Server builders who put one large processor in a 4U rack chassis need a tower air cooler for it. It stands on the processor's lid and blows its heat towards the rear. The server runs day and night, so one failed fan must not stop it before a planned shutdown. Technicians then swap a fan by hand and take the cooler off with a T20 driver, without dropping screws onto the board.

It sits on an SP5 package with a lid of 75.4 × 72 mm. Six M3 studs surround it: four on a 104 × 50 mm rectangle and two 83 mm apart on the short centre line. Their collars lie 0.1 mm below the lid's top. The force on the lid must not depend on how hard the installer turns. Memory modules stand close by. The board has keyed 4-pin fan headers, pitch 2.54 mm.

The maker builds heat sinks and fans. It winds no motors, and it assembles by hand with simple fixtures.

| Target | Limit |
|---|---|
| Yearly volume | 20,000 |
| Height above the lid | 165 mm at most |
| Width across the air, with all fittings | 150 mm at most |
| Depth along the air | 120 mm at most |
| Footprint up to 35 mm above the lid, leads apart | 120 × 95 mm |
| Mass | 1.5 kg at most |
| Heat, continuous | 320 W, air warmed by 15 K at most |
| One fan stopped | air still driven through the cooler |
| Force on the lid | 800 to 1,100 N |
| Fan supply | 12 V, 1 A at most in all |
| Finger force to fit a fan | 30 N at most, no tools |
| Fan housings and blades | flame rating V-0 |

**Design reasoning**

## What the server asks for

Carrying 320 W with a 15 K rise takes 320 / (1.15 × 1,005 × 15) = 0.018 m³/s, or 18 L/s of air. The memory keeps anything wide at least 35 mm above the lid, which leaves 130 mm of height for fans and fins. The lid needs about 1 kN, set by the parts and not by the installer's wrist.

## One stack between two fans

| Layout | At the brief's limits | Verdict |
|---|---|---|
| One stack, a 120 mm fan on each face | 35 + 120 = 155 mm high; one fan backs up the other | chosen |
| One stack, one fan | lighter, but a failed fan stops the air | loses |
| Two stacks, one fan between | 93 mm of fin depth, but no second fan, and the stacks stand over the two side studs | loses |
| 140 mm fans | 35 + 140 = 175 mm, over the 165 mm limit | loses |

Both fans blow to the rear, one pushing and one pulling. Each is rated about 80 CFM free, or 38 L/s, twice the need before the fins' resistance.

The stack is 124 wide, 49 deep and 104.4 high: 53 fins of 0.4 mm at 2 mm pitch, with about 0.59 m² of surface. Copper fins lose on mass. The flat sheets hold about 118 cm³, which is 0.32 kg in aluminium and 1.05 kg in copper; the cooler would pass 2 kg.

## Ten legs out of a short deck

Five 6 mm heat pipes, each a U, give ten legs at 32 W each. I allow 40 W a leg, to be confirmed by test. Four pipes would run at 40 W, with nothing in hand.

The pipes lie side by side at 6.5 mm pitch over the lid. The middle one turns up with a 12 mm bend and is straight for 48 mm. The two outermost must end at x = ±25. Bent straight up there, they would lie flat for only 26 mm, so they bulge out to 39 first and come back under the fins. They are straight again 36 mm above the deck, and the fins start at 38.

## Copper only over the lid

A copper block takes the heat and an aluminium plate takes the screws. The plate in copper would add about 0.22 kg and use up the mass limit. The block's pad fills a window in the plate with 0.2 mm play all round, and its grooves hold the lower half of each pipe. An extruded cover closes over the upper half.

Tin-bismuth solder joins all of it. It melts at 138 °C, which is mild for sealed pipes with water in them. Copper on aluminium bows as it cools, so the contact face is fly-cut after soldering.

## Force from springs, not from the wrist

Each screw carries a spring of 32.5 N/mm, 19.3 mm free and 17.5 mm fitted. The screw goes down 3 mm until its tip bottoms on the stud's collar: (1.8 + 3) × 32.5 = 156 N, or 936 N for six. A height error of 0.2 mm changes this by only 4 %. A shoulder would meet the plate 0.8 mm further down, before the spring goes solid. The 4.5 mm neck floats in a 5.1 mm hole to find its stud, and an E-clip under the plate keeps the screw captive.

The corner screws sit 13 mm past the block. If the block pushes back evenly along its 78 mm, with 12 N/mm, the bending peaks 13 mm from the plate's centre, where the window leaves 57 mm of width. Even if the plate takes it alone, the stress there is (312 × 39 − 12 × 26² / 2) / (57 × 4.5² / 6) = 42 MPa. At the centre, across the side screws' holes and recesses, it is about 50 MPa. Both are small for 5052-H32, which yields at about 160 MPa.

## Fans that unhook

Screwed fans would need a tool. Instead, two wire clips hold each fan: their ends hook into its holes, and their middle drops behind an undercut ledge along the fins' edges. Notches in the fins let the driver reach the corner screws once the fans are off.

The impeller's nine blades span 33° each of the 40° available, so they don't overlap and a two-part mould can open along the axis. The tip gap is about 1.4 mm in the bore. Four struts against nine blades means that the blades never all pass struts together.

## Pieces and how they are made

| Piece | Material | Process, and what it asks |
|---|---|---|
| Contact block | copper, nickel plated | sawn, milled; grooves for a ball mill |
| Mounting plate | aluminium 5052-H32, plated | blanked; holes and recesses machined |
| Pipe cover | aluminium 6063-T6, plated | sawn extrusion; one section, blunt ridges |
| Fin stack | aluminium 1050-H14, plated | progressive die; one outline, drawn collars |
| Screw springs, 6 | spring steel, plated | coiled, ground, preset |
| Fan frames, 2 | PBT-GF30 V0 | moulded; draft, slides for the waist |
| Impellers, 2 | PBT-GF30 V0 | moulded; no overlap of blades |
| Corner pads, 16 | silicone | compression moulded; barbs that strip |
| Hub labels, 2 | PET film | die cut |
| Fan clips, 4 | stainless 301 wire, 1.2 mm | CNC bent; inside radius 1.8 |

Bought: heat pipes bent to drawing, shoulder screws, E-clips, and 12 V motors with ball bearings, leads and keyed 4-pin plugs of 2.54 mm pitch, to suit the board's headers.

## Putting it together

1. Set plate, pipes and cover on the block in a fixture, reflow, then fly-cut the contact face.
2. Press the fins onto the legs one by one; from the third on, each locks into the last.
3. Fit springs and screws, and push the E-clips on from the plate's edges.
4. Press and bond each impeller onto its loose rotor, so that the bearings take no press load. Press the stator into the frame, lay in its lead, click in the rotor, balance, and stick on the label.
5. Pull the pads into the frames, set the fans against the fins and hook the clips.

## Check against the brief

| Target | Result |
|---|---|
| 20,000 a year | processes chosen for it; not costed |
| Height 165 mm | met: 159.5, at the pipe tips |
| Width 150 mm | met: 134.2, over the clips' loops, leads apart |
| Depth 120 mm | met: 105, over the clips, leads apart |
| Low footprint 120 × 95 mm | met: 118 × 92; the fans start 39.2 above the lid |
| Mass 1.5 kg | met: 1.29 |
| 320 W, 15 K rise | to be tested |
| Air with one fan stopped | the second fan still drives it; the heat it then carries is to be tested |
| 800 to 1,100 N | met at nominal: 936, with all six screws bottomed. With 0.2 mm of height error it stays within 807 to 1,073 if each spring's load at 14.5 mm is held to 10 %, a tolerance still to be set |
| 12 V, 1 A | met at rated power: 2 × 5 W / 12 V = 0.83 A; the starting current is to be tested |
| Fan fitted by hand, 30 N | no tools; about 27 N estimated, to be tested |
| V-0 housings and blades | frame and impeller are of a V-0 grade, but its rating must be shown to reach down to the blades' edges, under 0.9 mm thick; the silicone pads have no rating yet |

Weak spots, some with tests still open:

- The base still bows when warm. I estimate 0.03 mm at the corners at 65 °C, to be measured.
- The block is 66 mm wide on a 72 mm lid, so a 3 mm strip stays bare along two edges. The heat test must cover it.
- The fans' bores reach about 5 mm below the fins and 6 mm above them, and some air misses the stack there. More leaks out at the sides, where the folded edges close only the middle 26 mm of the 49 mm depth.
- Only friction holds the fans' height on the fins. This lets them be set higher or lower, but it needs a shock test.
- Removing the cooler means taking both fans off first.

design.py (build123d, millimetres) builds the pieces and their assembly, and ends with product, the parts list, where each made piece names the folder of its shop programs. Its other words: bodies: what moves as one, the first standing still; joins: how the copies of a body hold; joints: a tree, each at 0 in the pose drawn; flexible: thin and springy; stops: copies that meet at the end of a range; springs: their two ends; cables: drawn only; order: each copy with the way it comes from, and how far; show: about six seconds of the product at work; prop: only held or worked on; hosted: borne by the machine named in part_of; part_of: the larger machine; yearly: how many are made in a year; spec: the ratings, loads, sizes and flows of such a product; tools: tool points with their payload; tolerances: datums, sizes and fits that matter, by piece.

FILE: design.py
"""4U tower CPU cooler: five heat pipes, one fin stack, two 120 mm fans. Air runs toward +y."""
import math

from build123d import *


# Base
CPU_L, CPU_W, CPU_H = 75.4, 72, 2  # SP5 package: only the top of its lid, without substrate and socket
BLOCK_L, BLOCK_W, BLOCK_T = 78, 66, 4  # flange of the contact block, cut flat after soldering
PLATE_L, PLATE_W, PLATE_T, PLATE_R = 118, 92, 4.5, 0.5  # SP5 cooler footprint
END_W, WAIST_L = 85, 77  # the plate is narrower at its ends
WINDOW_L, WINDOW_W, WINDOW_R = 76, 35, 2
COVER_L, COVER_W, COVER_T, COVER_R = 48, 68, 5, 2
COVER_GROOVE, RIDGE_BACK = 6.3, 1.5  # the cover's extruded grooves have more play, and blunt ridges
SOLDER = 0.05  # gap that the solder fills
PAD_L, PAD_W = WINDOW_L - 0.4, WINDOW_W - 0.4  # the block's grooved pad fills the window, which locates it
PLATE_Z = CPU_H + BLOCK_T
DECK_Z = PLATE_Z + PLATE_T  # top of the plate, and the level of the pipes' axes

# Spring screws, on the studs of socket SP5
SCREWS = [(-52, -25), (0, -41.5), (52, -25), (52, 25), (0, 41.5), (-52, 25)]
HEAD_D, HEAD_H = 8.5, 4
SHOULDER_D, SHANK_D = 5.4, 5  # the shoulder ends the travel before the spring is solid
NECK_D, SCREW_HOLE = 4.5, 5.1  # the neck floats in the plate, so that the tip finds its stud
DRIVE_D, DRIVE_H = 3.9, 2.5  # six-lobe T20
STUD_D, STUD_H, FUNNEL_D = 3, 6, 4.4  # M3 thread in the tip; its countersink leads the stud in
STROKE, TRAVEL = 3, 3.8  # until the tip bottoms on the stud's collar; and down to the shoulder, which stays clear in use
E_GROOVE, E_D, E_T, SCREW_TIP = 4, 9, 0.7, 1.3  # DIN 6799
RECESS_W, RECESS_H = 10, 0.9  # room for the E-clips, open to the plate's edge
SPRING_D, SPRING_WIRE, SPRING_L = 8.8, 1.6, 17.5
GROOVE_Z = RECESS_H - PLATE_T - SPRING_L  # on the screw, from under its head
SCREW_END = GROOVE_Z - E_T - SCREW_TIP

# Heat pipes; heights are from the deck. A route is the corners of one half of a pipe.
PIPE_D, PIPE_PITCH, PIPE_H = 6, 6.5, 151
TIGHT_BEND, EASY_BEND = 2 * PIPE_D, 3 * PIPE_D
TIP_H, TIP_D, NIPPLE_H = 5, 3, 2.5
GROOVE_D = PIPE_D + 2 * SOLDER
GROOVES = [k * PIPE_PITCH for k in range(-2, 3)]
LEG_IN, LEG_MID, LEG_OUT, LEG_Y, BULGE = 25, 36, 47, 2 * PIPE_PITCH, 39
LEGS = [(s * x, y) for s in (-1, 1) for x, y in [(LEG_MID, 0), (LEG_IN, -LEG_Y), (LEG_IN, LEG_Y), (LEG_OUT, -LEG_Y), (LEG_OUT, LEG_Y)]]
MIDDLE_ROUTE = [(LEG_MID, 0, 0)]
INNER_ROUTE = [(BULGE, 0, 0), (BULGE, 0, 21), (LEG_IN, 0, 29)]  # straight again 2 under the fins
OUTER_ROUTE = [(31.5, 0, 0), (45, 0, 13), (LEG_OUT, LEG_Y - PIPE_PITCH, 25)]

# Fin stack
FIN_L, FIN_W, FIN_T, FIN_PITCH, FINS, FIN_R = 124, 49, 0.4, 2, 53, 2
FIN_H = (FINS - 1) * FIN_PITCH + FIN_T
FIN_Z = DECK_Z + 38
BAND_W, SEAM = 26, 0.08  # the folded edges close into a band
LOCK_Y, LOCK_W, LOCK_H, LOCK_NECK = 9.5, 2.6, 1.1, 1.2  # zipper: two barbed tabs on each fold hook under the fin below
SLITS, SLIT_W = [y + side * 1.9 for y in (-LOCK_Y, LOCK_Y) for side in (-1, 1)], 0.2  # each lock is lanced free of its fold
COLLAR_D = PIPE_D - 0.1  # the collars are pressed onto the legs
CATCH_DEEP, CATCH_Y, CATCH_HOOK, CATCH_R = 3.6, 15.6, 25, 0.4  # groove for the clips, with an undercut ledge (degrees)
DRIVER_R = 5  # notches that let a driver reach the corner screws

# Fan frame (fan 120 x 25); the fan's axis is z, from the outlet face at 0 to the inlet
FAN, FAN_T, FAN_HOLES, FAN_HOLE = 120, 25, 105, 4.4
FRAME, FLANGE, DRAFT, BORE_DRAFT = 119.5, 4.4, 1, 0.6
BORE_R, RING_R, FLARE_R, FLARE_Z = 57.6, 60.6, 64.5, 15
STEPS, STEP_R, STEP_H, INLET_FLAT = 3, 0.9, 1.7, 116.6
HOLE_R = FAN_HOLES / math.sqrt(2)
POST = [(BORE_R + 1, 0.9), (HOLE_R - 5.2, 0.9), (HOLE_R - 1.6, 3.5), (HOLE_R + 0.4, 3.5)]  # rib and half tube at each hole
STRUT, STRUT_W, STRUT_H = [(9, 15), (36, 1), (53.5, -22)], 8, 3.6
SEAT_R, SEAT_T, BOSS_D, BOSS_H = 21.5, 2, 13, 6.5  # motor seat; the motor's bearing tube is pressed into the boss
LEAD_D, LEAD_GRIP = 2.5, 0.4  # a channel in one strut pinches the lead's jacket and takes its pull
NOTCH_W = 3.5  # open through the seat's rim: the lead slips in sideways with its plug on

# Corner pads
PAD_PROUD, PAD_SUNK, PAD_SKIRT, PAD_DEEP, PAD_LEG, PAD_ARC = 1, 1.2, 1.2, 5.2, 27, 66
PAD_BORE, PEG_D, PEG_HEAD, PEG_H = 7.6, 3, 3.6, 1.5
TAIL_D, TAIL_H = 2.2, 6  # a peg's tail comes through the flange first, and the barb is pulled in by it
PEGS = [(0, -8.2), (-8.2, 0)]  # from the hole

# Impeller
HUB_R, HUB_WALL, HUB_FLOOR, HUB_Z, HUB_TOP, TIP_R = 21.8, 1.8, 2.4, 5, 24, 56.3
BLADES, CHORD, LEAD_Z, TRAIL_Z, CAMBER, EDGE_T = 9, 33, 22.5, 6.5, 1.8, 0.9
SECTIONS = [(20, 12, 3.2), (30, 27, 2.7), (40, 38, 2.3), (50, 48, 2), (60, 57, 1.8)]  # radius, angle of the leading edge, thickness along z
RIB_W, RIB_Z, RIB_LEAD = (0.2, 0.7), 9, 2  # a crush rib behind each blade centres and grips the rotor cup
POCKETS, POCKET_R, POCKET_D, POCKET_H = 12, 15, 4, 1.2  # for balancing putty
DIMPLE_D, DIMPLE_H, GATE_D = 8, 0.8, 1.6  # the gate is sunk, so that its stub stays under the label
LABEL_D, LABEL_T = 38, 0.2  # covers gate and pockets

# Fan motor, an outer rotor with its driver board
TUBE_D, SHAFT_D, TIGHT = 8, 3, 0.1  # TIGHT: the interference of the tube's knurl in the frame, and of the cup in the impeller
BOARD_D, STATOR_D, AIR_GAP, CUP_D, CUP_H = 37, 31, 0.5, 39.5, 13.5
CUP_TOP = HUB_TOP - HUB_FLOOR
PLUG_L, PLUG_W, PLUG_H, PLUG_PITCH = 12.7, 10.2, 4.8, 2.54  # 4-pin PWM fan plug
PLUGS = [(112, 82), (98, 96)]

# Fans in the product
FAN_Z = FIN_Z + FIN_H / 2 + 0.5
FAN_IN = FIN_W / 2 + PAD_PROUD  # the frame's face toward the fins
FAN_OUT = FAN_IN + FAN_T + PAD_PROUD  # the outer pads' face

# Fan clip
WIRE_D, WIRE_BEND, WIRE_BITE = 1.2, 2.4, 0.2
HOOK_L, KNEE_Y, CATCH_H, LOOP_H, LOOP_X = 14, (34, 23.5), 45, 14, 66.5
TURN_Y, TURN_DROP = 12, 4  # the wire turns round the ledge's lip in a wider, slanted bend
HOOK_Z = (FAN_HOLES - FAN_HOLE + WIRE_D) / 2  # the hook bears on the wall of its hole
WIRE_FAN_X, WIRE_FIN_X, WIRE_CATCH_X = FAN / 2 + WIRE_D / 2 + 0.4, FIN_L / 2 + WIRE_D / 2 + 0.2, FIN_L / 2 - CATCH_DEEP + WIRE_D / 2
WIRE_OUT_Y = FAN_OUT + WIRE_D / 2 - WIRE_BITE

UP = (Align.CENTER, Align.CENTER, Align.MIN)


def slope(height, degrees=DRAFT):
    return height * math.tan(math.radians(degrees))


def ledge(x, clear=0):
    """The y of the clips' ledge at x, or of a line that keeps clear of it."""
    return CATCH_Y + slope(FIN_L / 2 - x, CATCH_HOOK) - clear / math.cos(math.radians(CATCH_HOOK))


def all_round(quarter):
    """An outline of (x, y, radius) corners from its first quarter."""
    half = quarter + [(-x, y, r) for x, y, r in reversed(quarter)]
    return half + [(x, -y, r) for x, y, r in reversed(half)]


def rounded(corners):
    with BuildSketch() as sketch:
        Polygon(*[c[:2] for c in corners], align=None)
        for x, y, r in corners:
            if r:
                fillet(sketch.vertices().sort_by_distance((x, y, 0))[0], r)
    return sketch.sketch


def plate_outline():
    return all_round([(PLATE_L / 2, END_W / 2, PLATE_R), (WAIST_L / 2, END_W / 2, WINDOW_R), (WAIST_L / 2, PLATE_W / 2, 1.5)])


def way_out(x, y):
    """From a screw to the nearest edge of the plate, in degrees."""
    return math.copysign(90, y) if x == 0 else 90 - math.copysign(90, x)


def make_processor():
    with BuildPart() as processor:
        Box(CPU_L, CPU_W, CPU_H, align=UP)
    return processor.part


def make_mounting_plate():
    with BuildPart() as plate:
        with BuildSketch():
            add(rounded(plate_outline()))
            RectangleRounded(WINDOW_L, WINDOW_W, WINDOW_R, mode=Mode.SUBTRACT)
            with Locations(*SCREWS):
                Circle(SCREW_HOLE / 2, mode=Mode.SUBTRACT)
        extrude(amount=PLATE_T)
        with BuildSketch():
            for x, y in SCREWS:
                with Locations(Location((x, y), way_out(x, y))):
                    SlotCenterPoint((RECESS_W / 2, 0), (0, 0), RECESS_W)
        extrude(amount=RECESS_H, mode=Mode.SUBTRACT)
    return plate.part


def make_contact_block():
    with BuildPart() as block:
        Box(BLOCK_L, BLOCK_W, BLOCK_T, align=UP)
        with BuildSketch():
            RectangleRounded(PAD_L, PAD_W, WINDOW_R)
        extrude(amount=BLOCK_T + PLATE_T)
        with Locations(*[(0, y, BLOCK_T + PLATE_T) for y in GROOVES]):
            Cylinder(GROOVE_D / 2, BLOCK_L, rotation=(0, 90, 0), mode=Mode.SUBTRACT)
    return block.part


def cover_section():
    """The extruded section, across the pipes."""
    with BuildSketch() as section:
        Rectangle(COVER_W, COVER_T, align=(Align.CENTER, Align.MIN))
        with Locations(*[(y, 0) for y in GROOVES]):
            Circle(COVER_GROOVE / 2, mode=Mode.SUBTRACT)
        Rectangle(GROOVES[-1] - GROOVES[0], 2 * RIDGE_BACK, mode=Mode.SUBTRACT)
    return section.sketch


def make_pipe_cover():
    with BuildPart() as cover:
        with BuildSketch(Plane.YZ):
            add(cover_section())
        extrude(amount=COVER_L / 2, both=True)
        fillet(cover.edges().filter_by(Axis.Z), COVER_R)
    return cover.part


def pipe_line(route, bend, side=1):
    """A pipe's centre line, between its two tips."""
    half = [(x, side * y, z) for x, y, z in route]
    half.append((*half[-1][:2], PIPE_H - TIP_H))
    with BuildLine() as path:
        FilletPolyline(*[(-x, y, z) for x, y, z in reversed(half)], *half, radius=bend)
    return path.wire()


def make_heat_pipe(route, bend, side=1):
    """Sealed copper tube with a sintered wick and water; the end at +x has the filling nipple."""
    x, y, top = route[-1][0], side * route[-1][1], PIPE_H - TIP_H
    r, tip = PIPE_D / 2, TIP_D / 2
    ends = {-x: [(r, 0), (r, TIP_H - 3), (r - 0.5, TIP_H - 1.2), (tip, TIP_H)],
            x: [(r, 0), (tip, TIP_H - NIPPLE_H), (tip, TIP_H)]}
    with BuildPart() as pipe:
        with BuildSketch(Plane((-x, y, top))):
            Circle(r)
        sweep(path=pipe_line(route, bend, side))
        for at, profile in ends.items():
            with BuildSketch(Plane((at, y, top), x_dir=(1, 0, 0), z_dir=(0, -1, 0))):
                Polygon((0, 0), *profile, (0, TIP_H), align=None)
            revolve(axis=Axis((at, y, 0), (0, 0, 1)))
    return pipe.part


def fin_outline():
    x, y, band = FIN_L / 2, FIN_W / 2, BAND_W / 2
    screw_x, screw_y = SCREWS[3]
    floor = x - CATCH_DEEP
    return all_round([(x, band, 0), (floor, band, CATCH_R), (floor, ledge(floor), CATCH_R), (x, CATCH_Y, CATCH_R), (x, y, FIN_R),
                      (screw_x + DRIVER_R, y, 0), (screw_x + DRIVER_R, screw_y - DRIVER_R, 3.5),
                      (screw_x - DRIVER_R, screw_y - DRIVER_R, 3.5), (screw_x - DRIVER_R, y, 0)])


def lock_tabs():
    """The two barbed tabs of a fold, seen from the side; the origin is under the fin that they hook."""
    half = [(LOCK_NECK / 2, FIN_T + 2 * SEAM), (LOCK_NECK / 2, -SEAM), (LOCK_W / 2, -SEAM)]
    with BuildSketch() as tabs:
        with Locations((-LOCK_Y, 0), (LOCK_Y, 0)):
            Polygon(*[(-y, z) for y, z in half], (0, -SEAM - LOCK_H), *reversed(half), align=None)
    return tabs.sketch


def one_fin():
    """The collars point up, so that a leg enters at their root. Folds and tabs point down; windows take the tabs of the fin above."""
    sides = Plane.YZ.offset(-FIN_L / 2), Plane.YZ.offset(FIN_L / 2 - FIN_T)
    with BuildPart() as fin:
        extrude(rounded(fin_outline()), FIN_T, dir=(0, 0, 1))
        with BuildSketch():
            with Locations(*LEGS):
                Circle(COLLAR_D / 2 + FIN_T)
        extrude(amount=FIN_PITCH)
        with Locations(*LEGS):
            Hole(COLLAR_D / 2)
        with BuildSketch(*sides):
            Rectangle(BAND_W, FIN_PITCH - FIN_T - SEAM, align=(Align.CENTER, Align.MAX))
            with Locations(*[(y, 0) for y in SLITS]):
                Rectangle(SLIT_W, 2 * FIN_PITCH, mode=Mode.SUBTRACT)
            with Locations((0, -FIN_PITCH)):
                add(lock_tabs())
        extrude(amount=FIN_T)
        with BuildSketch(*sides):
            offset(lock_tabs(), SEAM, kind=Kind.INTERSECTION)
        extrude(amount=FIN_T, mode=Mode.SUBTRACT)
    return fin.part


def make_fin_stack():
    fin, levels = one_fin(), [(0, 0, k * FIN_PITCH) for k in range(FINS)]
    with BuildPart() as stack:
        with Locations(*levels[:2], levels[-1]):
            add(fin)
        Box(FIN_L + 2, FIN_W + 2, FIN_H, align=UP, mode=Mode.INTERSECT)  # nothing stands out past the end fins
        with Locations(*levels[2:-1]):
            add(fin)
    return stack.part


def make_spring_screw():
    """The origin is under the head."""
    with BuildPart() as screw:
        Cylinder(HEAD_D / 2, HEAD_H, align=UP)
        chamfer(screw.edges().filter_by(GeomType.CIRCLE), 0.3)
        with Locations((0, 0, TRAVEL - SPRING_L)):
            Cylinder(SHOULDER_D / 2, SPRING_L - TRAVEL, align=UP)
        with Locations((0, 0, SCREW_END)):
            Cylinder(NECK_D / 2, -SCREW_END, align=UP)
            Cylinder(SHANK_D / 2, SCREW_TIP, align=UP)
            Cylinder(STUD_D / 2, STUD_H, align=UP, mode=Mode.SUBTRACT)
            Cone(FUNNEL_D / 2, 0, FUNNEL_D / 2, align=UP, mode=Mode.SUBTRACT)
        with BuildSketch(Plane.XY.offset(GROOVE_Z)):
            Circle(SHANK_D)
            Circle(E_GROOVE / 2, mode=Mode.SUBTRACT)
        extrude(amount=-E_T - 0.05, mode=Mode.SUBTRACT)
        with Locations((0, 0, HEAD_H - 0.8)):  # a dish leads the driver in
            Cone(HEAD_D / 2 - 1.3, HEAD_D / 2 - 0.8, 0.8, align=UP, mode=Mode.SUBTRACT)
        with BuildSketch(Plane.XY.offset(HEAD_H)):
            Circle(DRIVE_D / 2)
            with PolarLocations(DRIVE_D * 0.54, 6):
                Circle(DRIVE_D * 0.18, mode=Mode.SUBTRACT)
        extrude(amount=-0.8 - DRIVE_H, mode=Mode.SUBTRACT)
    return screw.part


def make_screw_spring():
    with BuildPart() as spring:
        Cylinder(SPRING_D / 2, SPRING_L, align=UP)
        Cylinder(SPRING_D / 2 - SPRING_WIRE, SPRING_L, align=UP, mode=Mode.SUBTRACT)
    return spring.part


def make_e_clip():
    with BuildPart() as clip:
        with BuildSketch():
            Circle(E_D / 2)
            Circle(E_GROOVE / 2, mode=Mode.SUBTRACT)
            Polygon((0, 1.5), (-E_D / 2, 2), (-E_D / 2, -2), (0, -1.5), align=None, mode=Mode.SUBTRACT)
        extrude(amount=E_T)
    return clip.part


def pad_shell(play=0):
    """Face and skirt of a corner pad, about the fan's hole; z = 0 is the frame's face."""
    centre, corner = (-FAN_HOLES / 2, -FAN_HOLES / 2), (FAN - FAN_HOLES) / 2
    with BuildPart() as shell:
        with BuildSketch(Plane.XY.offset(-PAD_PROUD)):
            with Locations(centre):
                RectangleRounded(FAN, FAN, corner)
                Circle(PAD_ARC - play, mode=Mode.SUBTRACT)
            with Locations((corner, corner)):
                Rectangle(2 * (PAD_LEG + play), 2 * (PAD_LEG + play), mode=Mode.INTERSECT)
        extrude(amount=PAD_PROUD + PAD_DEEP)
        with BuildSketch(Plane.XY.offset(PAD_SUNK)):
            with Locations(centre):
                RectangleRounded(FAN - 2 * PAD_SKIRT, FAN - 2 * PAD_SKIRT, corner - PAD_SKIRT)
        extrude(amount=PAD_DEEP, mode=Mode.SUBTRACT)
    return shell.part


def corners():
    """The eight corners of a fan: four at the outlet, four at the inlet."""
    return [face * Rot(0, 0, 90 * k) * Pos(FAN_HOLES / 2, FAN_HOLES / 2) for face in (Pos(), Pos(0, 0, FAN_T) * Rot(180, 0, 0)) for k in range(4)]


def make_corner_pad():
    barb = FLANGE + slope(FAN / math.sqrt(2) - FLARE_R)
    with BuildPart() as pad:
        add(pad_shell())
        chamfer(pad.faces().sort_by(Axis.Z)[0].edges(), 0.4)
        with Locations(Plane.XY.offset(-PAD_PROUD).rotated((180, 0, 0))):
            CounterBoreHole(FAN_HOLE / 2, PAD_BORE / 2, PAD_PROUD)
        with Locations(*PEGS):  # barbed pegs snap through the flange
            Cylinder(PEG_D / 2, barb, align=UP)
            with Locations((0, 0, barb)):
                Cone(PEG_HEAD / 2, TAIL_D / 2, PEG_H, align=UP)
                Cylinder(TAIL_D / 2, TAIL_H, align=UP)
    return pad.part


def lead_channel():
    with BuildPart() as channel:
        with BuildSketch():
            SlotArc(Edge.make_three_point_arc(*STRUT), LEAD_D - LEAD_GRIP)
            with Locations(STRUT[-1]):
                Circle(LEAD_D / 2 + 0.4)
                Rectangle(FRAME / 2 - STRUT[-1][0], LEAD_D - LEAD_GRIP, align=(Align.MIN, Align.CENTER))
        extrude(amount=LEAD_D + LEAD_GRIP / 2)
    return channel.part


def corner_holes():
    with BuildPart() as holes:
        Cone(FAN_HOLE / 2, FAN_HOLE / 2 - slope(FAN_T / 2, BORE_DRAFT), FAN_T / 2, align=UP)
        with Locations(*PEGS):
            Cone(PEG_D / 2 + slope(PAD_DEEP, BORE_DRAFT), PEG_D / 2, PAD_DEEP, align=UP)
            Cone(PEG_HEAD / 2 + PAD_SUNK, 0, PEG_HEAD / 2 + PAD_SUNK, align=UP)  # leads the barb in
    return holes.part


def frame_body():
    far = FAN / math.sqrt(2)
    throat_z = FAN_T - STEPS * STEP_H
    throat_r = BORE_R + slope(throat_z, BORE_DRAFT)
    with BuildPart() as inlet:  # the stepped inlet ring, cut off at the frame's four sides
        with BuildSketch(Plane.XZ):
            stairs = [(throat_r + (k + out) * STEP_R, throat_z + (k + up) * STEP_H) for k in range(STEPS) for out, up in ((0.6, 0), (1, 1))]
            Polygon((0, throat_z), *stairs, (0, FAN_T), align=None)
        revolve(axis=Axis.Z)
        for z in (0, FAN_T + 1):
            with BuildSketch(Plane.XY.offset(z)):
                side = INLET_FLAT + 2 * slope(z - FAN_T)
                Rectangle(side, side)
        loft(mode=Mode.INTERSECT)
    with BuildPart() as struts:
        with BuildSketch():
            with PolarLocations(0, 4):
                SlotArc(Edge.make_three_point_arc(*STRUT), STRUT_W)
        extrude(amount=STRUT_H, taper=12)
        Cylinder(BORE_R + 1, STRUT_H, align=UP, mode=Mode.INTERSECT)
        Cone(SEAT_R, SEAT_R - slope(STRUT_H, 2), STRUT_H, align=UP)
        with Locations((0, 0, SEAT_T)):
            Cone(SEAT_R - SEAT_T, SEAT_R - SEAT_T + slope(STRUT_H, 2), STRUT_H, align=UP, mode=Mode.SUBTRACT)
        with BuildSketch():
            SlotCenterPoint((STRUT[0][0], SEAT_R), STRUT[0], NOTCH_W)
        extrude(amount=STRUT_H, taper=-2, mode=Mode.SUBTRACT)
    with BuildPart() as frame:
        with BuildSketch(Plane.XZ):  # two flanges and the ring between them
            Polygon((0, 0), (far, 0), (far, FLANGE), (RING_R, FLANGE + slope(far - RING_R)), (RING_R, FLARE_Z),
                    (FLARE_R, FAN_T - FLANGE - slope(far - FLARE_R)), (far, FAN_T - FLANGE), (far, FAN_T), (0, FAN_T), align=None)
        revolve(axis=Axis.Z)
        with BuildSketch():
            RectangleRounded(FRAME, FRAME, (FRAME - FAN_HOLES) / 2)
        extrude(amount=FAN_T, mode=Mode.INTERSECT)
        with BuildSketch():
            with PolarLocations(0, 4, start_angle=45):
                Polygon(*[(d, -w) for d, w in POST], *reversed(POST), align=None)
        extrude(amount=FAN_T)
        Cone(BORE_R, throat_r, throat_z, align=UP, mode=Mode.SUBTRACT)
        add(inlet.part, mode=Mode.SUBTRACT)
        add(struts.part)
        Cone(BOSS_D / 2 + slope(BOSS_H), BOSS_D / 2, BOSS_H, align=UP)
        with Locations((0, 0, BOSS_H)):
            CounterSinkHole((TUBE_D - TIGHT) / 2, TUBE_D / 2 + 0.3, BOSS_H - SEAT_T, 90)
        add(lead_channel(), mode=Mode.SUBTRACT)
        with Locations(*corners()):
            add(pad_shell(0.1), mode=Mode.SUBTRACT)
    return frame.part


def make_fan_frame():
    with BuildPart() as frame:
        add(frame_body())
        with Locations(*corners()):
            add(corner_holes(), mode=Mode.SUBTRACT)
    return frame.part


def camber(radius, angle, s):
    """The point of a blade's middle line at s, from 0 (leading edge) to 1, on the flat chord at that radius."""
    lead, trail = (Vector(radius, 0, z).rotate(Axis.Z, a) for z, a in ((LEAD_Z, angle), (TRAIL_Z, angle - CHORD)))
    return lead + (trail - lead) * s + Vector(0, 0, 4 * CAMBER * s * (1 - s))


def make_blade():
    faces = []
    for radius, angle, thick in SECTIONS:
        top, bottom = ([camber(radius, angle, s) + Vector(0, 0, side * t / 2) for s, t in ((0, EDGE_T), (0.5, thick), (1, EDGE_T))] for side in (1, -1))
        faces.append(Face(Wire([Edge.make_spline(top, parameters=[0, 0.5, 1]), Edge.make_line(top[-1], bottom[-1]),
                                Edge.make_spline(bottom, parameters=[0, 0.5, 1]), Edge.make_line(bottom[0], top[0])])))
    with BuildPart() as blade:
        loft(faces)
        Cylinder(TIP_R, FAN_T, align=UP, mode=Mode.INTERSECT)
    return blade.part

def under_blade():
    """The room from a blade's middle line down, a little past both its edges."""
    faces = []
    for radius, angle, _ in SECTIONS:
        top = [camber(radius, angle, s) for s in (-0.03, 0.5, 1.03)]
        feet = [(p.X, p.Y, 0) for p in (top[-1], top[0])]
        faces.append(Face(Wire([Edge.make_spline(top, parameters=[0, 0.5, 1]), *Wire.make_polygon([top[-1], *feet, top[0]], close=False).edges()])))
    return Solid.make_loft([face.outer_wire() for face in faces])


def make_impeller():
    high, bore = HUB_TOP - HUB_Z, HUB_R - HUB_WALL
    with BuildPart() as blade:
        with Locations((0, 0, HUB_Z)):  # under a blade the hub is drafted the other way
            Cone(HUB_R + 0.1, HUB_R + 0.1 + slope(high, BORE_DRAFT), high, align=UP)
        add(under_blade(), mode=Mode.INTERSECT)
        add(make_blade())
    with BuildPart() as rib:  # a lead-in, then a straight crest between drafted flanks
        crest = (CUP_D - TIGHT) / 2
        for z, r, w in ((RIB_Z, crest + 0.5, RIB_W[0]), (RIB_Z + RIB_LEAD, crest, RIB_W[0]), (CUP_TOP, crest, RIB_W[1])):
            with BuildSketch(Plane.XY.offset(z)):
                Polygon((r, w / 2), (r, -w / 2), (r + 1, -w / 2 - 1), (r + 1, w / 2 + 1), align=None)
        loft(ruled=True)
    with BuildPart() as impeller:
        with Locations((0, 0, HUB_Z)):
            Cone(HUB_R, HUB_R - slope(high, BORE_DRAFT), high, align=UP)
        fillet(impeller.faces().sort_by(Axis.Z)[-1].edges(), 0.8)
        with PolarLocations(0, BLADES):
            add(blade.part)
        with Locations((0, 0, HUB_Z)):
            Cone(bore + slope(high, BORE_DRAFT), bore, CUP_TOP - HUB_Z, align=UP, mode=Mode.SUBTRACT)
        with PolarLocations(0, BLADES):
            add(rib.part)
        with Locations((0, 0, HUB_TOP - POCKET_H)), PolarLocations(POCKET_R, POCKETS):
            Cone(POCKET_D / 2 - slope(POCKET_H, 5), POCKET_D / 2, POCKET_H, align=UP, mode=Mode.SUBTRACT)
        with Locations((0, 0, HUB_TOP - DIMPLE_H)):
            Cone(DIMPLE_D / 2 - DIMPLE_H, DIMPLE_D / 2, DIMPLE_H, align=UP, mode=Mode.SUBTRACT)
            Cone(GATE_D / 2, GATE_D / 2 - slope(DIMPLE_H), DIMPLE_H - 0.1, align=UP)
    return impeller.part


def make_hub_label():
    with BuildPart() as label:
        Cylinder(LABEL_D / 2, LABEL_T, align=UP)
    return label.part


def make_motor_stator():
    """Brass bearing tube with a knurled foot, driver board and wound core."""
    with BuildPart() as stator:
        with Locations((0, 0, BOSS_H)):
            Cylinder(BOARD_D / 2, 1, align=UP)
            Cylinder(STATOR_D / 2, CUP_H - 1, align=UP)
        with Locations((0, 0, SEAT_T + 0.5)):
            Cylinder(TUBE_D / 2, CUP_TOP - SEAT_T - 2, align=UP)
        Cylinder(SHAFT_D / 2 + 0.05, FAN_T, align=UP, mode=Mode.SUBTRACT)
    return stator.part


def make_motor_rotor():
    """Steel cup with its magnet ring and shaft."""
    with BuildPart() as rotor:
        with Locations((0, 0, CUP_TOP - CUP_H)):
            Cylinder(CUP_D / 2, CUP_H, align=UP)
            chamfer(rotor.faces().sort_by(Axis.Z)[-1].edges(), 0.6)
            Cylinder(STATOR_D / 2 + AIR_GAP, CUP_H - 1, align=UP, mode=Mode.SUBTRACT)
        with Locations((0, 0, SEAT_T + 1)):
            Cylinder(SHAFT_D / 2, CUP_TOP - SEAT_T - 1, align=UP)
    return rotor.part


def make_fan_plug():
    """Ground, 12 V, tachometer, PWM; the lead enters at x = 0."""
    with BuildPart() as plug:
        Box(PLUG_L, PLUG_W, PLUG_H, align=(Align.MIN, Align.CENTER, Align.MIN))
        with Locations(*[(PLUG_L * 0.65, y, PLUG_H) for y in (-PLUG_W / 2 + 0.5, PLUG_PITCH)]):  # keys
            Box(PLUG_L * 0.7, 1, 1, align=UP)
        with BuildSketch(Plane.YZ.offset(PLUG_L)):
            with Locations((0, PLUG_H / 2)), GridLocations(PLUG_PITCH, 0, 4, 1):
                Rectangle(1.2, 1.2)
        extrude(amount=-7, mode=Mode.SUBTRACT)
    return plug.part


def clip_corners():
    """About the middle of the fan: hook, two knees, turn round the lip, bar in the undercut, finger loop, and the same again below."""
    hole, bar = FAN_HOLES / 2, (WIRE_CATCH_X, ledge(WIRE_CATCH_X, WIRE_D / 2))
    half = [(hole, WIRE_OUT_Y - HOOK_L, HOOK_Z), (hole, WIRE_OUT_Y, HOOK_Z), (WIRE_FAN_X, WIRE_OUT_Y, hole),
            (WIRE_FIN_X - 1, KNEE_Y[0], hole), (WIRE_FIN_X, KNEE_Y[1], CATCH_H / 2), (WIRE_FIN_X, TURN_Y, CATCH_H / 2),
            (*bar, CATCH_H / 2 - TURN_DROP), (*bar, LOOP_H / 2), (LOOP_X, ledge(LOOP_X, WIRE_D / 2), LOOP_H / 2)]
    return half + [(x, y, -z) for x, y, z in reversed(half)]


def make_fan_clip():
    with BuildPart() as clip:
        with BuildLine() as path:
            FilletPolyline(*clip_corners(), radius=WIRE_BEND)
        with BuildSketch(Plane(clip_corners()[0], z_dir=(0, 1, 0))):
            Circle(WIRE_D / 2)
        sweep(path=path.line)
    return clip.part


FANS = [Location((0, y, FAN_Z), (90, 0, 0)) for y in (-FAN_IN, FAN_IN + FAN_T)]  # both blow toward +y
CLIPS = [Location((0, 0, FAN_Z), turn) for turn in ((0, 0, 180), (180, 0, 0), (0, 180, 0), (0, 0, 0))]

if __name__ == "__main__":
    inner_pipe, screw, spring, e_clip = make_heat_pipe(INNER_ROUTE, TIGHT_BEND), make_spring_screw(), make_screw_spring(), make_e_clip()
    frame, pad, impeller, label = make_fan_frame(), make_corner_pad(), make_impeller(), make_hub_label()
    stator, rotor, plug, clip = make_motor_stator(), make_motor_rotor(), make_fan_plug(), make_fan_clip()
    assembly = Compound(children=[
        Location((0, 0, 0)) * make_processor(),  # Processor-1
        Location((0, 0, CPU_H)) * make_contact_block(),  # Contact block-1
        Location((0, 0, PLATE_Z)) * make_mounting_plate(),  # Mounting plate-1
        Location((0, 0, DECK_Z)) * make_pipe_cover(),  # Pipe cover-1
        Location((0, 0, DECK_Z)) * make_heat_pipe(MIDDLE_ROUTE, TIGHT_BEND),  # Middle heat pipe-1
        *[Location((0, y, DECK_Z)) * inner_pipe for y in (-LEG_Y, LEG_Y)],  # Inner heat pipe
        Location((0, -PIPE_PITCH, DECK_Z)) * make_heat_pipe(OUTER_ROUTE, EASY_BEND, -1),  # Front heat pipe-1
        Location((0, PIPE_PITCH, DECK_Z)) * make_heat_pipe(OUTER_ROUTE, EASY_BEND),  # Rear heat pipe-1
        Location((0, 0, FIN_Z)) * make_fin_stack(),  # Fin stack-1
        *[Location((x, y, DECK_Z + SPRING_L)) * screw for x, y in SCREWS],  # Spring screw
        *[Location((x, y, DECK_Z)) * spring for x, y in SCREWS],  # Screw spring
        *[Location((x, y, PLATE_Z + RECESS_H - E_T), (0, 0, way_out(x, y))) * e_clip for x, y in SCREWS],  # E-clip
        *[fan * frame for fan in FANS],  # Fan frame
        *[fan * corner * pad for fan in FANS for corner in corners()],  # Corner pad
        *[fan * stator for fan in FANS],  # Fan motor stator
        *[fan * rotor for fan in FANS],  # Fan motor rotor
        *[fan * impeller for fan in FANS],  # Impeller
        *[fan * Pos(0, 0, HUB_TOP) * label for fan in FANS],  # Hub label
        *[Location((x, y, 0), (0, 0, 45)) * plug for x, y in PLUGS],  # Fan plug
        *[place * clip for place in CLIPS],  # Fan clip
    ])

PIPES = ["Middle heat pipe-1", "Inner heat pipe-1", "Inner heat pipe-2", "Front heat pipe-1", "Rear heat pipe-1"]
MOTOR = "fan motor 12 V 5 W, brushless, PWM, two ball bearings in a knurled tube, snap-in rotor, 40 x 20, for a fan 120 x 25 of 80 CFM 45 Pa"
SIX, TWO = range(1, 7), (1, 2)


def heat_pipe(route, bend):
    length = round(pipe_line(route, bend).length + 2 * TIP_H)
    return {"bought": f"heat pipe 6 x {length}, sintered wick, nickel plated, bent to drawing", "material": "copper", "finish": "nickel", "grams": round(length / 11)}


def pads(fan, first=0, count=8):
    return [f"Corner pad-{8 * (fan - 1) + first + k + 1}" for k in range(count)]


def lead(fan):
    """From the driver board, along the strut's channel and out at +x to the plug."""
    place, (x, y) = FANS[fan - 1], PLUGS[fan - 1]
    arc = Edge.make_three_point_arc(*STRUT)
    low = Vector(0, 0, LEAD_D / 2)
    route = [(Vector(*STRUT[0], BOSS_H), (0, 0, -1)), *[(arc @ s + low, arc % s) for s in (0.1, 0.4, 0.7, 0.95)],
             (Vector(FRAME / 2 + 2, STRUT[-1][1]) + low, (1, 0, 0))]
    through = [["sink", list((place * Pos(p)).position), list((Rot(90, 0, 0) * Pos(way)).position)] for p, way in route]
    return {"d": LEAD_D, "finish": "black rubber", "through": through + [["sink", [x, y, PLUG_H / 2], [1, 1, 0]]]}


def fan_steps(n):
    """The fan is built aside, its inlet toward -y. The motor's plug goes first, between two struts; its lead slips into the notch and the channel."""
    (x, y), gap = PLUGS[n - 1], FAN_HOLES / 4
    return [{"put": [f"Fan frame-{n}"]},
            {"put": [f"Fan plug-{n}"], "path": [[gap - x, 0, FAN_Z + gap], [0, -y - FAN_T - FAN_OUT, 0]]},
            {"put": [f"Fan motor stator-{n}"], "from": [0, -1, 0], "travel": 30},  # the ram bears on the rim of the bearing tube
            {"put": [f"@wheel {n}"], "from": [0, -1, 0], "travel": 30},  # its shaft clicks into the tube; then balanced to G6.3, with putty in its pockets
            {"put": [f"Hub label-{n}"], "from": [0, -1, 0], "travel": 10},
            {"put": pads(n, 0, 4), "from": [0, 1, 0], "travel": 15},
            {"put": pads(n, 4, 4), "from": [0, -1, 0], "travel": 15}]


product = {
    "name": "4U tower CPU cooler",
    "yearly": 20000,
    "pieces": {
        "Processor": {"bought": "server processor SP5, 320 W", "prop": True, "material": "copper", "finish": "nickel", "grams": 120},
        "Contact block": {"folder": "contact_block", "material": "copper", "finish": "nickel"},
        "Mounting plate": {"folder": "mounting_plate", "material": "aluminium 5052-H32", "finish": "nickel"},
        "Pipe cover": {"folder": "pipe_cover", "material": "aluminium 6063-T6", "finish": "nickel"},
        "Middle heat pipe": heat_pipe(MIDDLE_ROUTE, TIGHT_BEND),
        "Inner heat pipe": heat_pipe(INNER_ROUTE, TIGHT_BEND),
        "Front heat pipe": heat_pipe(OUTER_ROUTE, EASY_BEND),
        "Rear heat pipe": heat_pipe(OUTER_ROUTE, EASY_BEND),
        "Fin stack": {"folder": "fin_stack", "material": "aluminium 1050-H14", "finish": "nickel"},
        "Spring screw": {"bought": "captive heat sink shoulder screw 5 x 23, T20, M3 inside, class 10.9", "hosted": True, "material": "steel", "finish": "nickel", "grams": 5,
                         "threads": [{"male": False, "d": STUD_D, "pitch": 0.5, "from": [0, 0, SCREW_END], "to": [0, 0, SCREW_END + STUD_H]}]},
        "Screw spring": {"folder": "screw_spring", "material": "spring steel", "finish": "nickel"},
        "E-clip": {"bought": "DIN6799 4"},
        "Fan frame": {"folder": "fan_frame", "material": "PBT-GF30 V0", "finish": "#565b58 plastic"},
        "Corner pad": {"folder": "corner_pad", "material": "silicone", "finish": "#444446 rubber"},
        "Fan motor stator": {"bought": MOTOR, "material": "steel and copper", "finish": "copper", "grams": 32},
        "Fan motor rotor": {"bought": MOTOR, "material": "steel", "finish": "zinc steel", "grams": 30},
        "Impeller": {"folder": "impeller", "material": "PBT-GF30 V0", "finish": "#3e3e40 plastic"},
        "Hub label": {"folder": "hub_label", "material": "PET", "finish": "white plastic"},
        "Fan plug": {"bought": "4-pin PWM fan plug, pitch 2.54, 12 V 2 A", "material": "nylon", "finish": "black plastic", "grams": 1},
        "Fan clip": {"folder": "fan_clip", "material": "stainless spring steel 301", "finish": "stainless steel", "flexible": True},
    },
    "bodies": {"sink": [],
               **{f"rotor {n}": [f"Fan motor rotor-{n}", f"Impeller-{n}", f"Hub label-{n}"] for n in TWO},
               **{f"screw {n}": [f"Spring screw-{n}", f"E-clip-{n}"] for n in SIX}},
    "joins": [
        ["Contact block-1", "Processor-1", "rests"],  # on grease; in the server the six springs press it down with 940 N
        # One reflow with tin-bismuth paste; every face is nickel plated and wets. The contact face is fly-cut afterwards
        ["Mounting plate-1", "Contact block-1", "solder"], ["Pipe cover-1", "Mounting plate-1", "solder"],
        *[[pipe, other, "solder"] for pipe in PIPES for other in ("Contact block-1", "Pipe cover-1")],
        *[[pipe, "Fin stack-1", "press"] for pipe in PIPES],
        *[[f"Fan motor stator-{n}", f"Fan frame-{n}", "press"] for n in TWO],
        # The ribs centre the cup; two-part epoxy in the gaps between them holds it
        *[[f"Impeller-{n}", f"Fan motor rotor-{n}", how] for n in TWO for how in ("press", "glue")],
        *[[f"Hub label-{n}", f"Impeller-{n}", "glue"] for n in TWO],
        *[[pad, f"Fan frame-{n}", "snap"] for n in TWO for pad in pads(n)],
        *[[f"Fan clip-{n}", "Fin stack-1", "snap"] for n in range(1, 5)],  # each clip draws its fan against the fins with 10 to 18 N
    ],
    "joints": [
        *[{"name": f"fan {n}", "type": "hinge", "on": "sink", "moves": f"rotor {n}", "at": list(FANS[n - 1].position), "axis": [0, -1, 0]} for n in TWO],
        *[{"name": f"tighten {n}", "type": "slide", "on": "sink", "moves": f"screw {n}", "at": [x, y, DECK_Z], "axis": [0, 0, -1],
           "range": [0, TRAVEL]} for n, (x, y) in zip(SIX, SCREWS)],
    ],
    "stops": [{"joint": f"tighten {n}", "at": at, "between": [f"{piece}-{n}", "Mounting plate-1"]}
              for n in SIX for at, piece in ((0, "E-clip"), (TRAVEL, "Spring screw"))],
    "springs": [{"copy": f"Screw spring-{n}", "from": ["sink", [x, y, DECK_Z]], "to": [f"screw {n}", [x, y, DECK_Z + SPRING_L]]} for n, (x, y) in zip(SIX, SCREWS)],
    "cables": [lead(n) for n in TWO],
    "order": [
        # Built in the reflow fixture, which centres cover and pipes on the plate and holds the legs on the fins' pattern
        {"group": "base", "steps": [
            {"put": ["Contact block-1"]},
            {"put": ["Mounting plate-1"], "from": [0, 0, 1], "travel": 15},
            {"put": PIPES[:3], "from": [0, 0, 1], "travel": 20},
            {"put": PIPES[3:], "from": [0, 0, 1], "travel": 160},
            {"put": ["Pipe cover-1"], "path": [[0, 0, 3.5], [0, -90, 0]]}]},
        # The impeller is pressed onto the loose rotor, whose cup stands on a ring: the ball bearings take no press load
        *[{"group": f"wheel {n}", "steps": [{"put": [f"Fan motor rotor-{n}"]}, {"put": [f"Impeller-{n}"], "from": [0, -1, 0], "travel": 30}]} for n in TWO],
        *[{"group": f"fan {n}", "steps": fan_steps(n)} for n in TWO],
        {"group": "cooler", "steps": [
            {"put": ["@base"]},
            {"put": ["Fin stack-1"], "from": [0, 0, 1], "travel": 120},
            {"put": [f"Screw spring-{n}" for n in SIX], "from": [0, 0, 1], "travel": 155},
            {"put": [f"Spring screw-{n}" for n in SIX], "from": [0, 0, 1], "travel": 160},
            *[{"put": [f"E-clip-{n}"], "from": list(Vector(1, 0).rotate(Axis.Z, way_out(x, y))), "travel": 15} for n, (x, y) in zip(SIX, SCREWS)]]},
        {"put": ["Processor-1"]},
        {"put": ["@cooler"], "from": [0, 0, 1], "travel": 20},
        {"put": ["@fan 1"], "from": [0, -1, 0], "travel": 40},
        {"put": ["@fan 2"], "from": [0, 1, 0], "travel": 40},
        *[{"put": [f"Fan clip-{n}"], "path": [[4 * x, 0, 0], [0, (HOOK_L + 2) * y, 0], [20 * x, 0, 0]]}
          for n, (x, y) in enumerate([(-1, -1), (1, -1), (-1, 1), (1, 1)], 1)],
    ],
    "show": [{"move": {f"tighten {n}": STROKE for n in SIX}, "seconds": 1.5},
             {"move": {f"fan {n}": 1440 for n in TWO}, "seconds": 4.5, "steady": True}],
    "part_of": "4U server",
    # The boss's bore and the fins' collars are held close, so that they always grip the bearing tube's knurl and the pipes
    "tolerances": {"Fan frame": {"features": [{"at": [0, 0, (SEAT_T + BOSS_H) / 2], "d": TUBE_D - TIGHT, "size": [-0.06, 0.03]}]},
                   "Fin stack": {"features": [{"at": [x, y, FIN_H / 2], "d": COLLAR_D, "size": [-0.05, 0.02]} for x, y in LEGS]}},
    "spec": {"mates": [["Contact block-1", "socket SP5"], ["Spring screw-1", "M3"], ["Fan frame-1", "fan 120"]],
             # The fans are unclipped first: they stand over the screws
             "swap": {"pull": [0, 0, 1], "grip": "Fin stack-1", "tools": True, "undo": [f"Spring screw-{n}" for n in SIX]},
             "air": {"in": [0, -1, 0], "watts": 320, "rise": 15}, "volts": 12, "watts": 10, "grams": 1290},
}
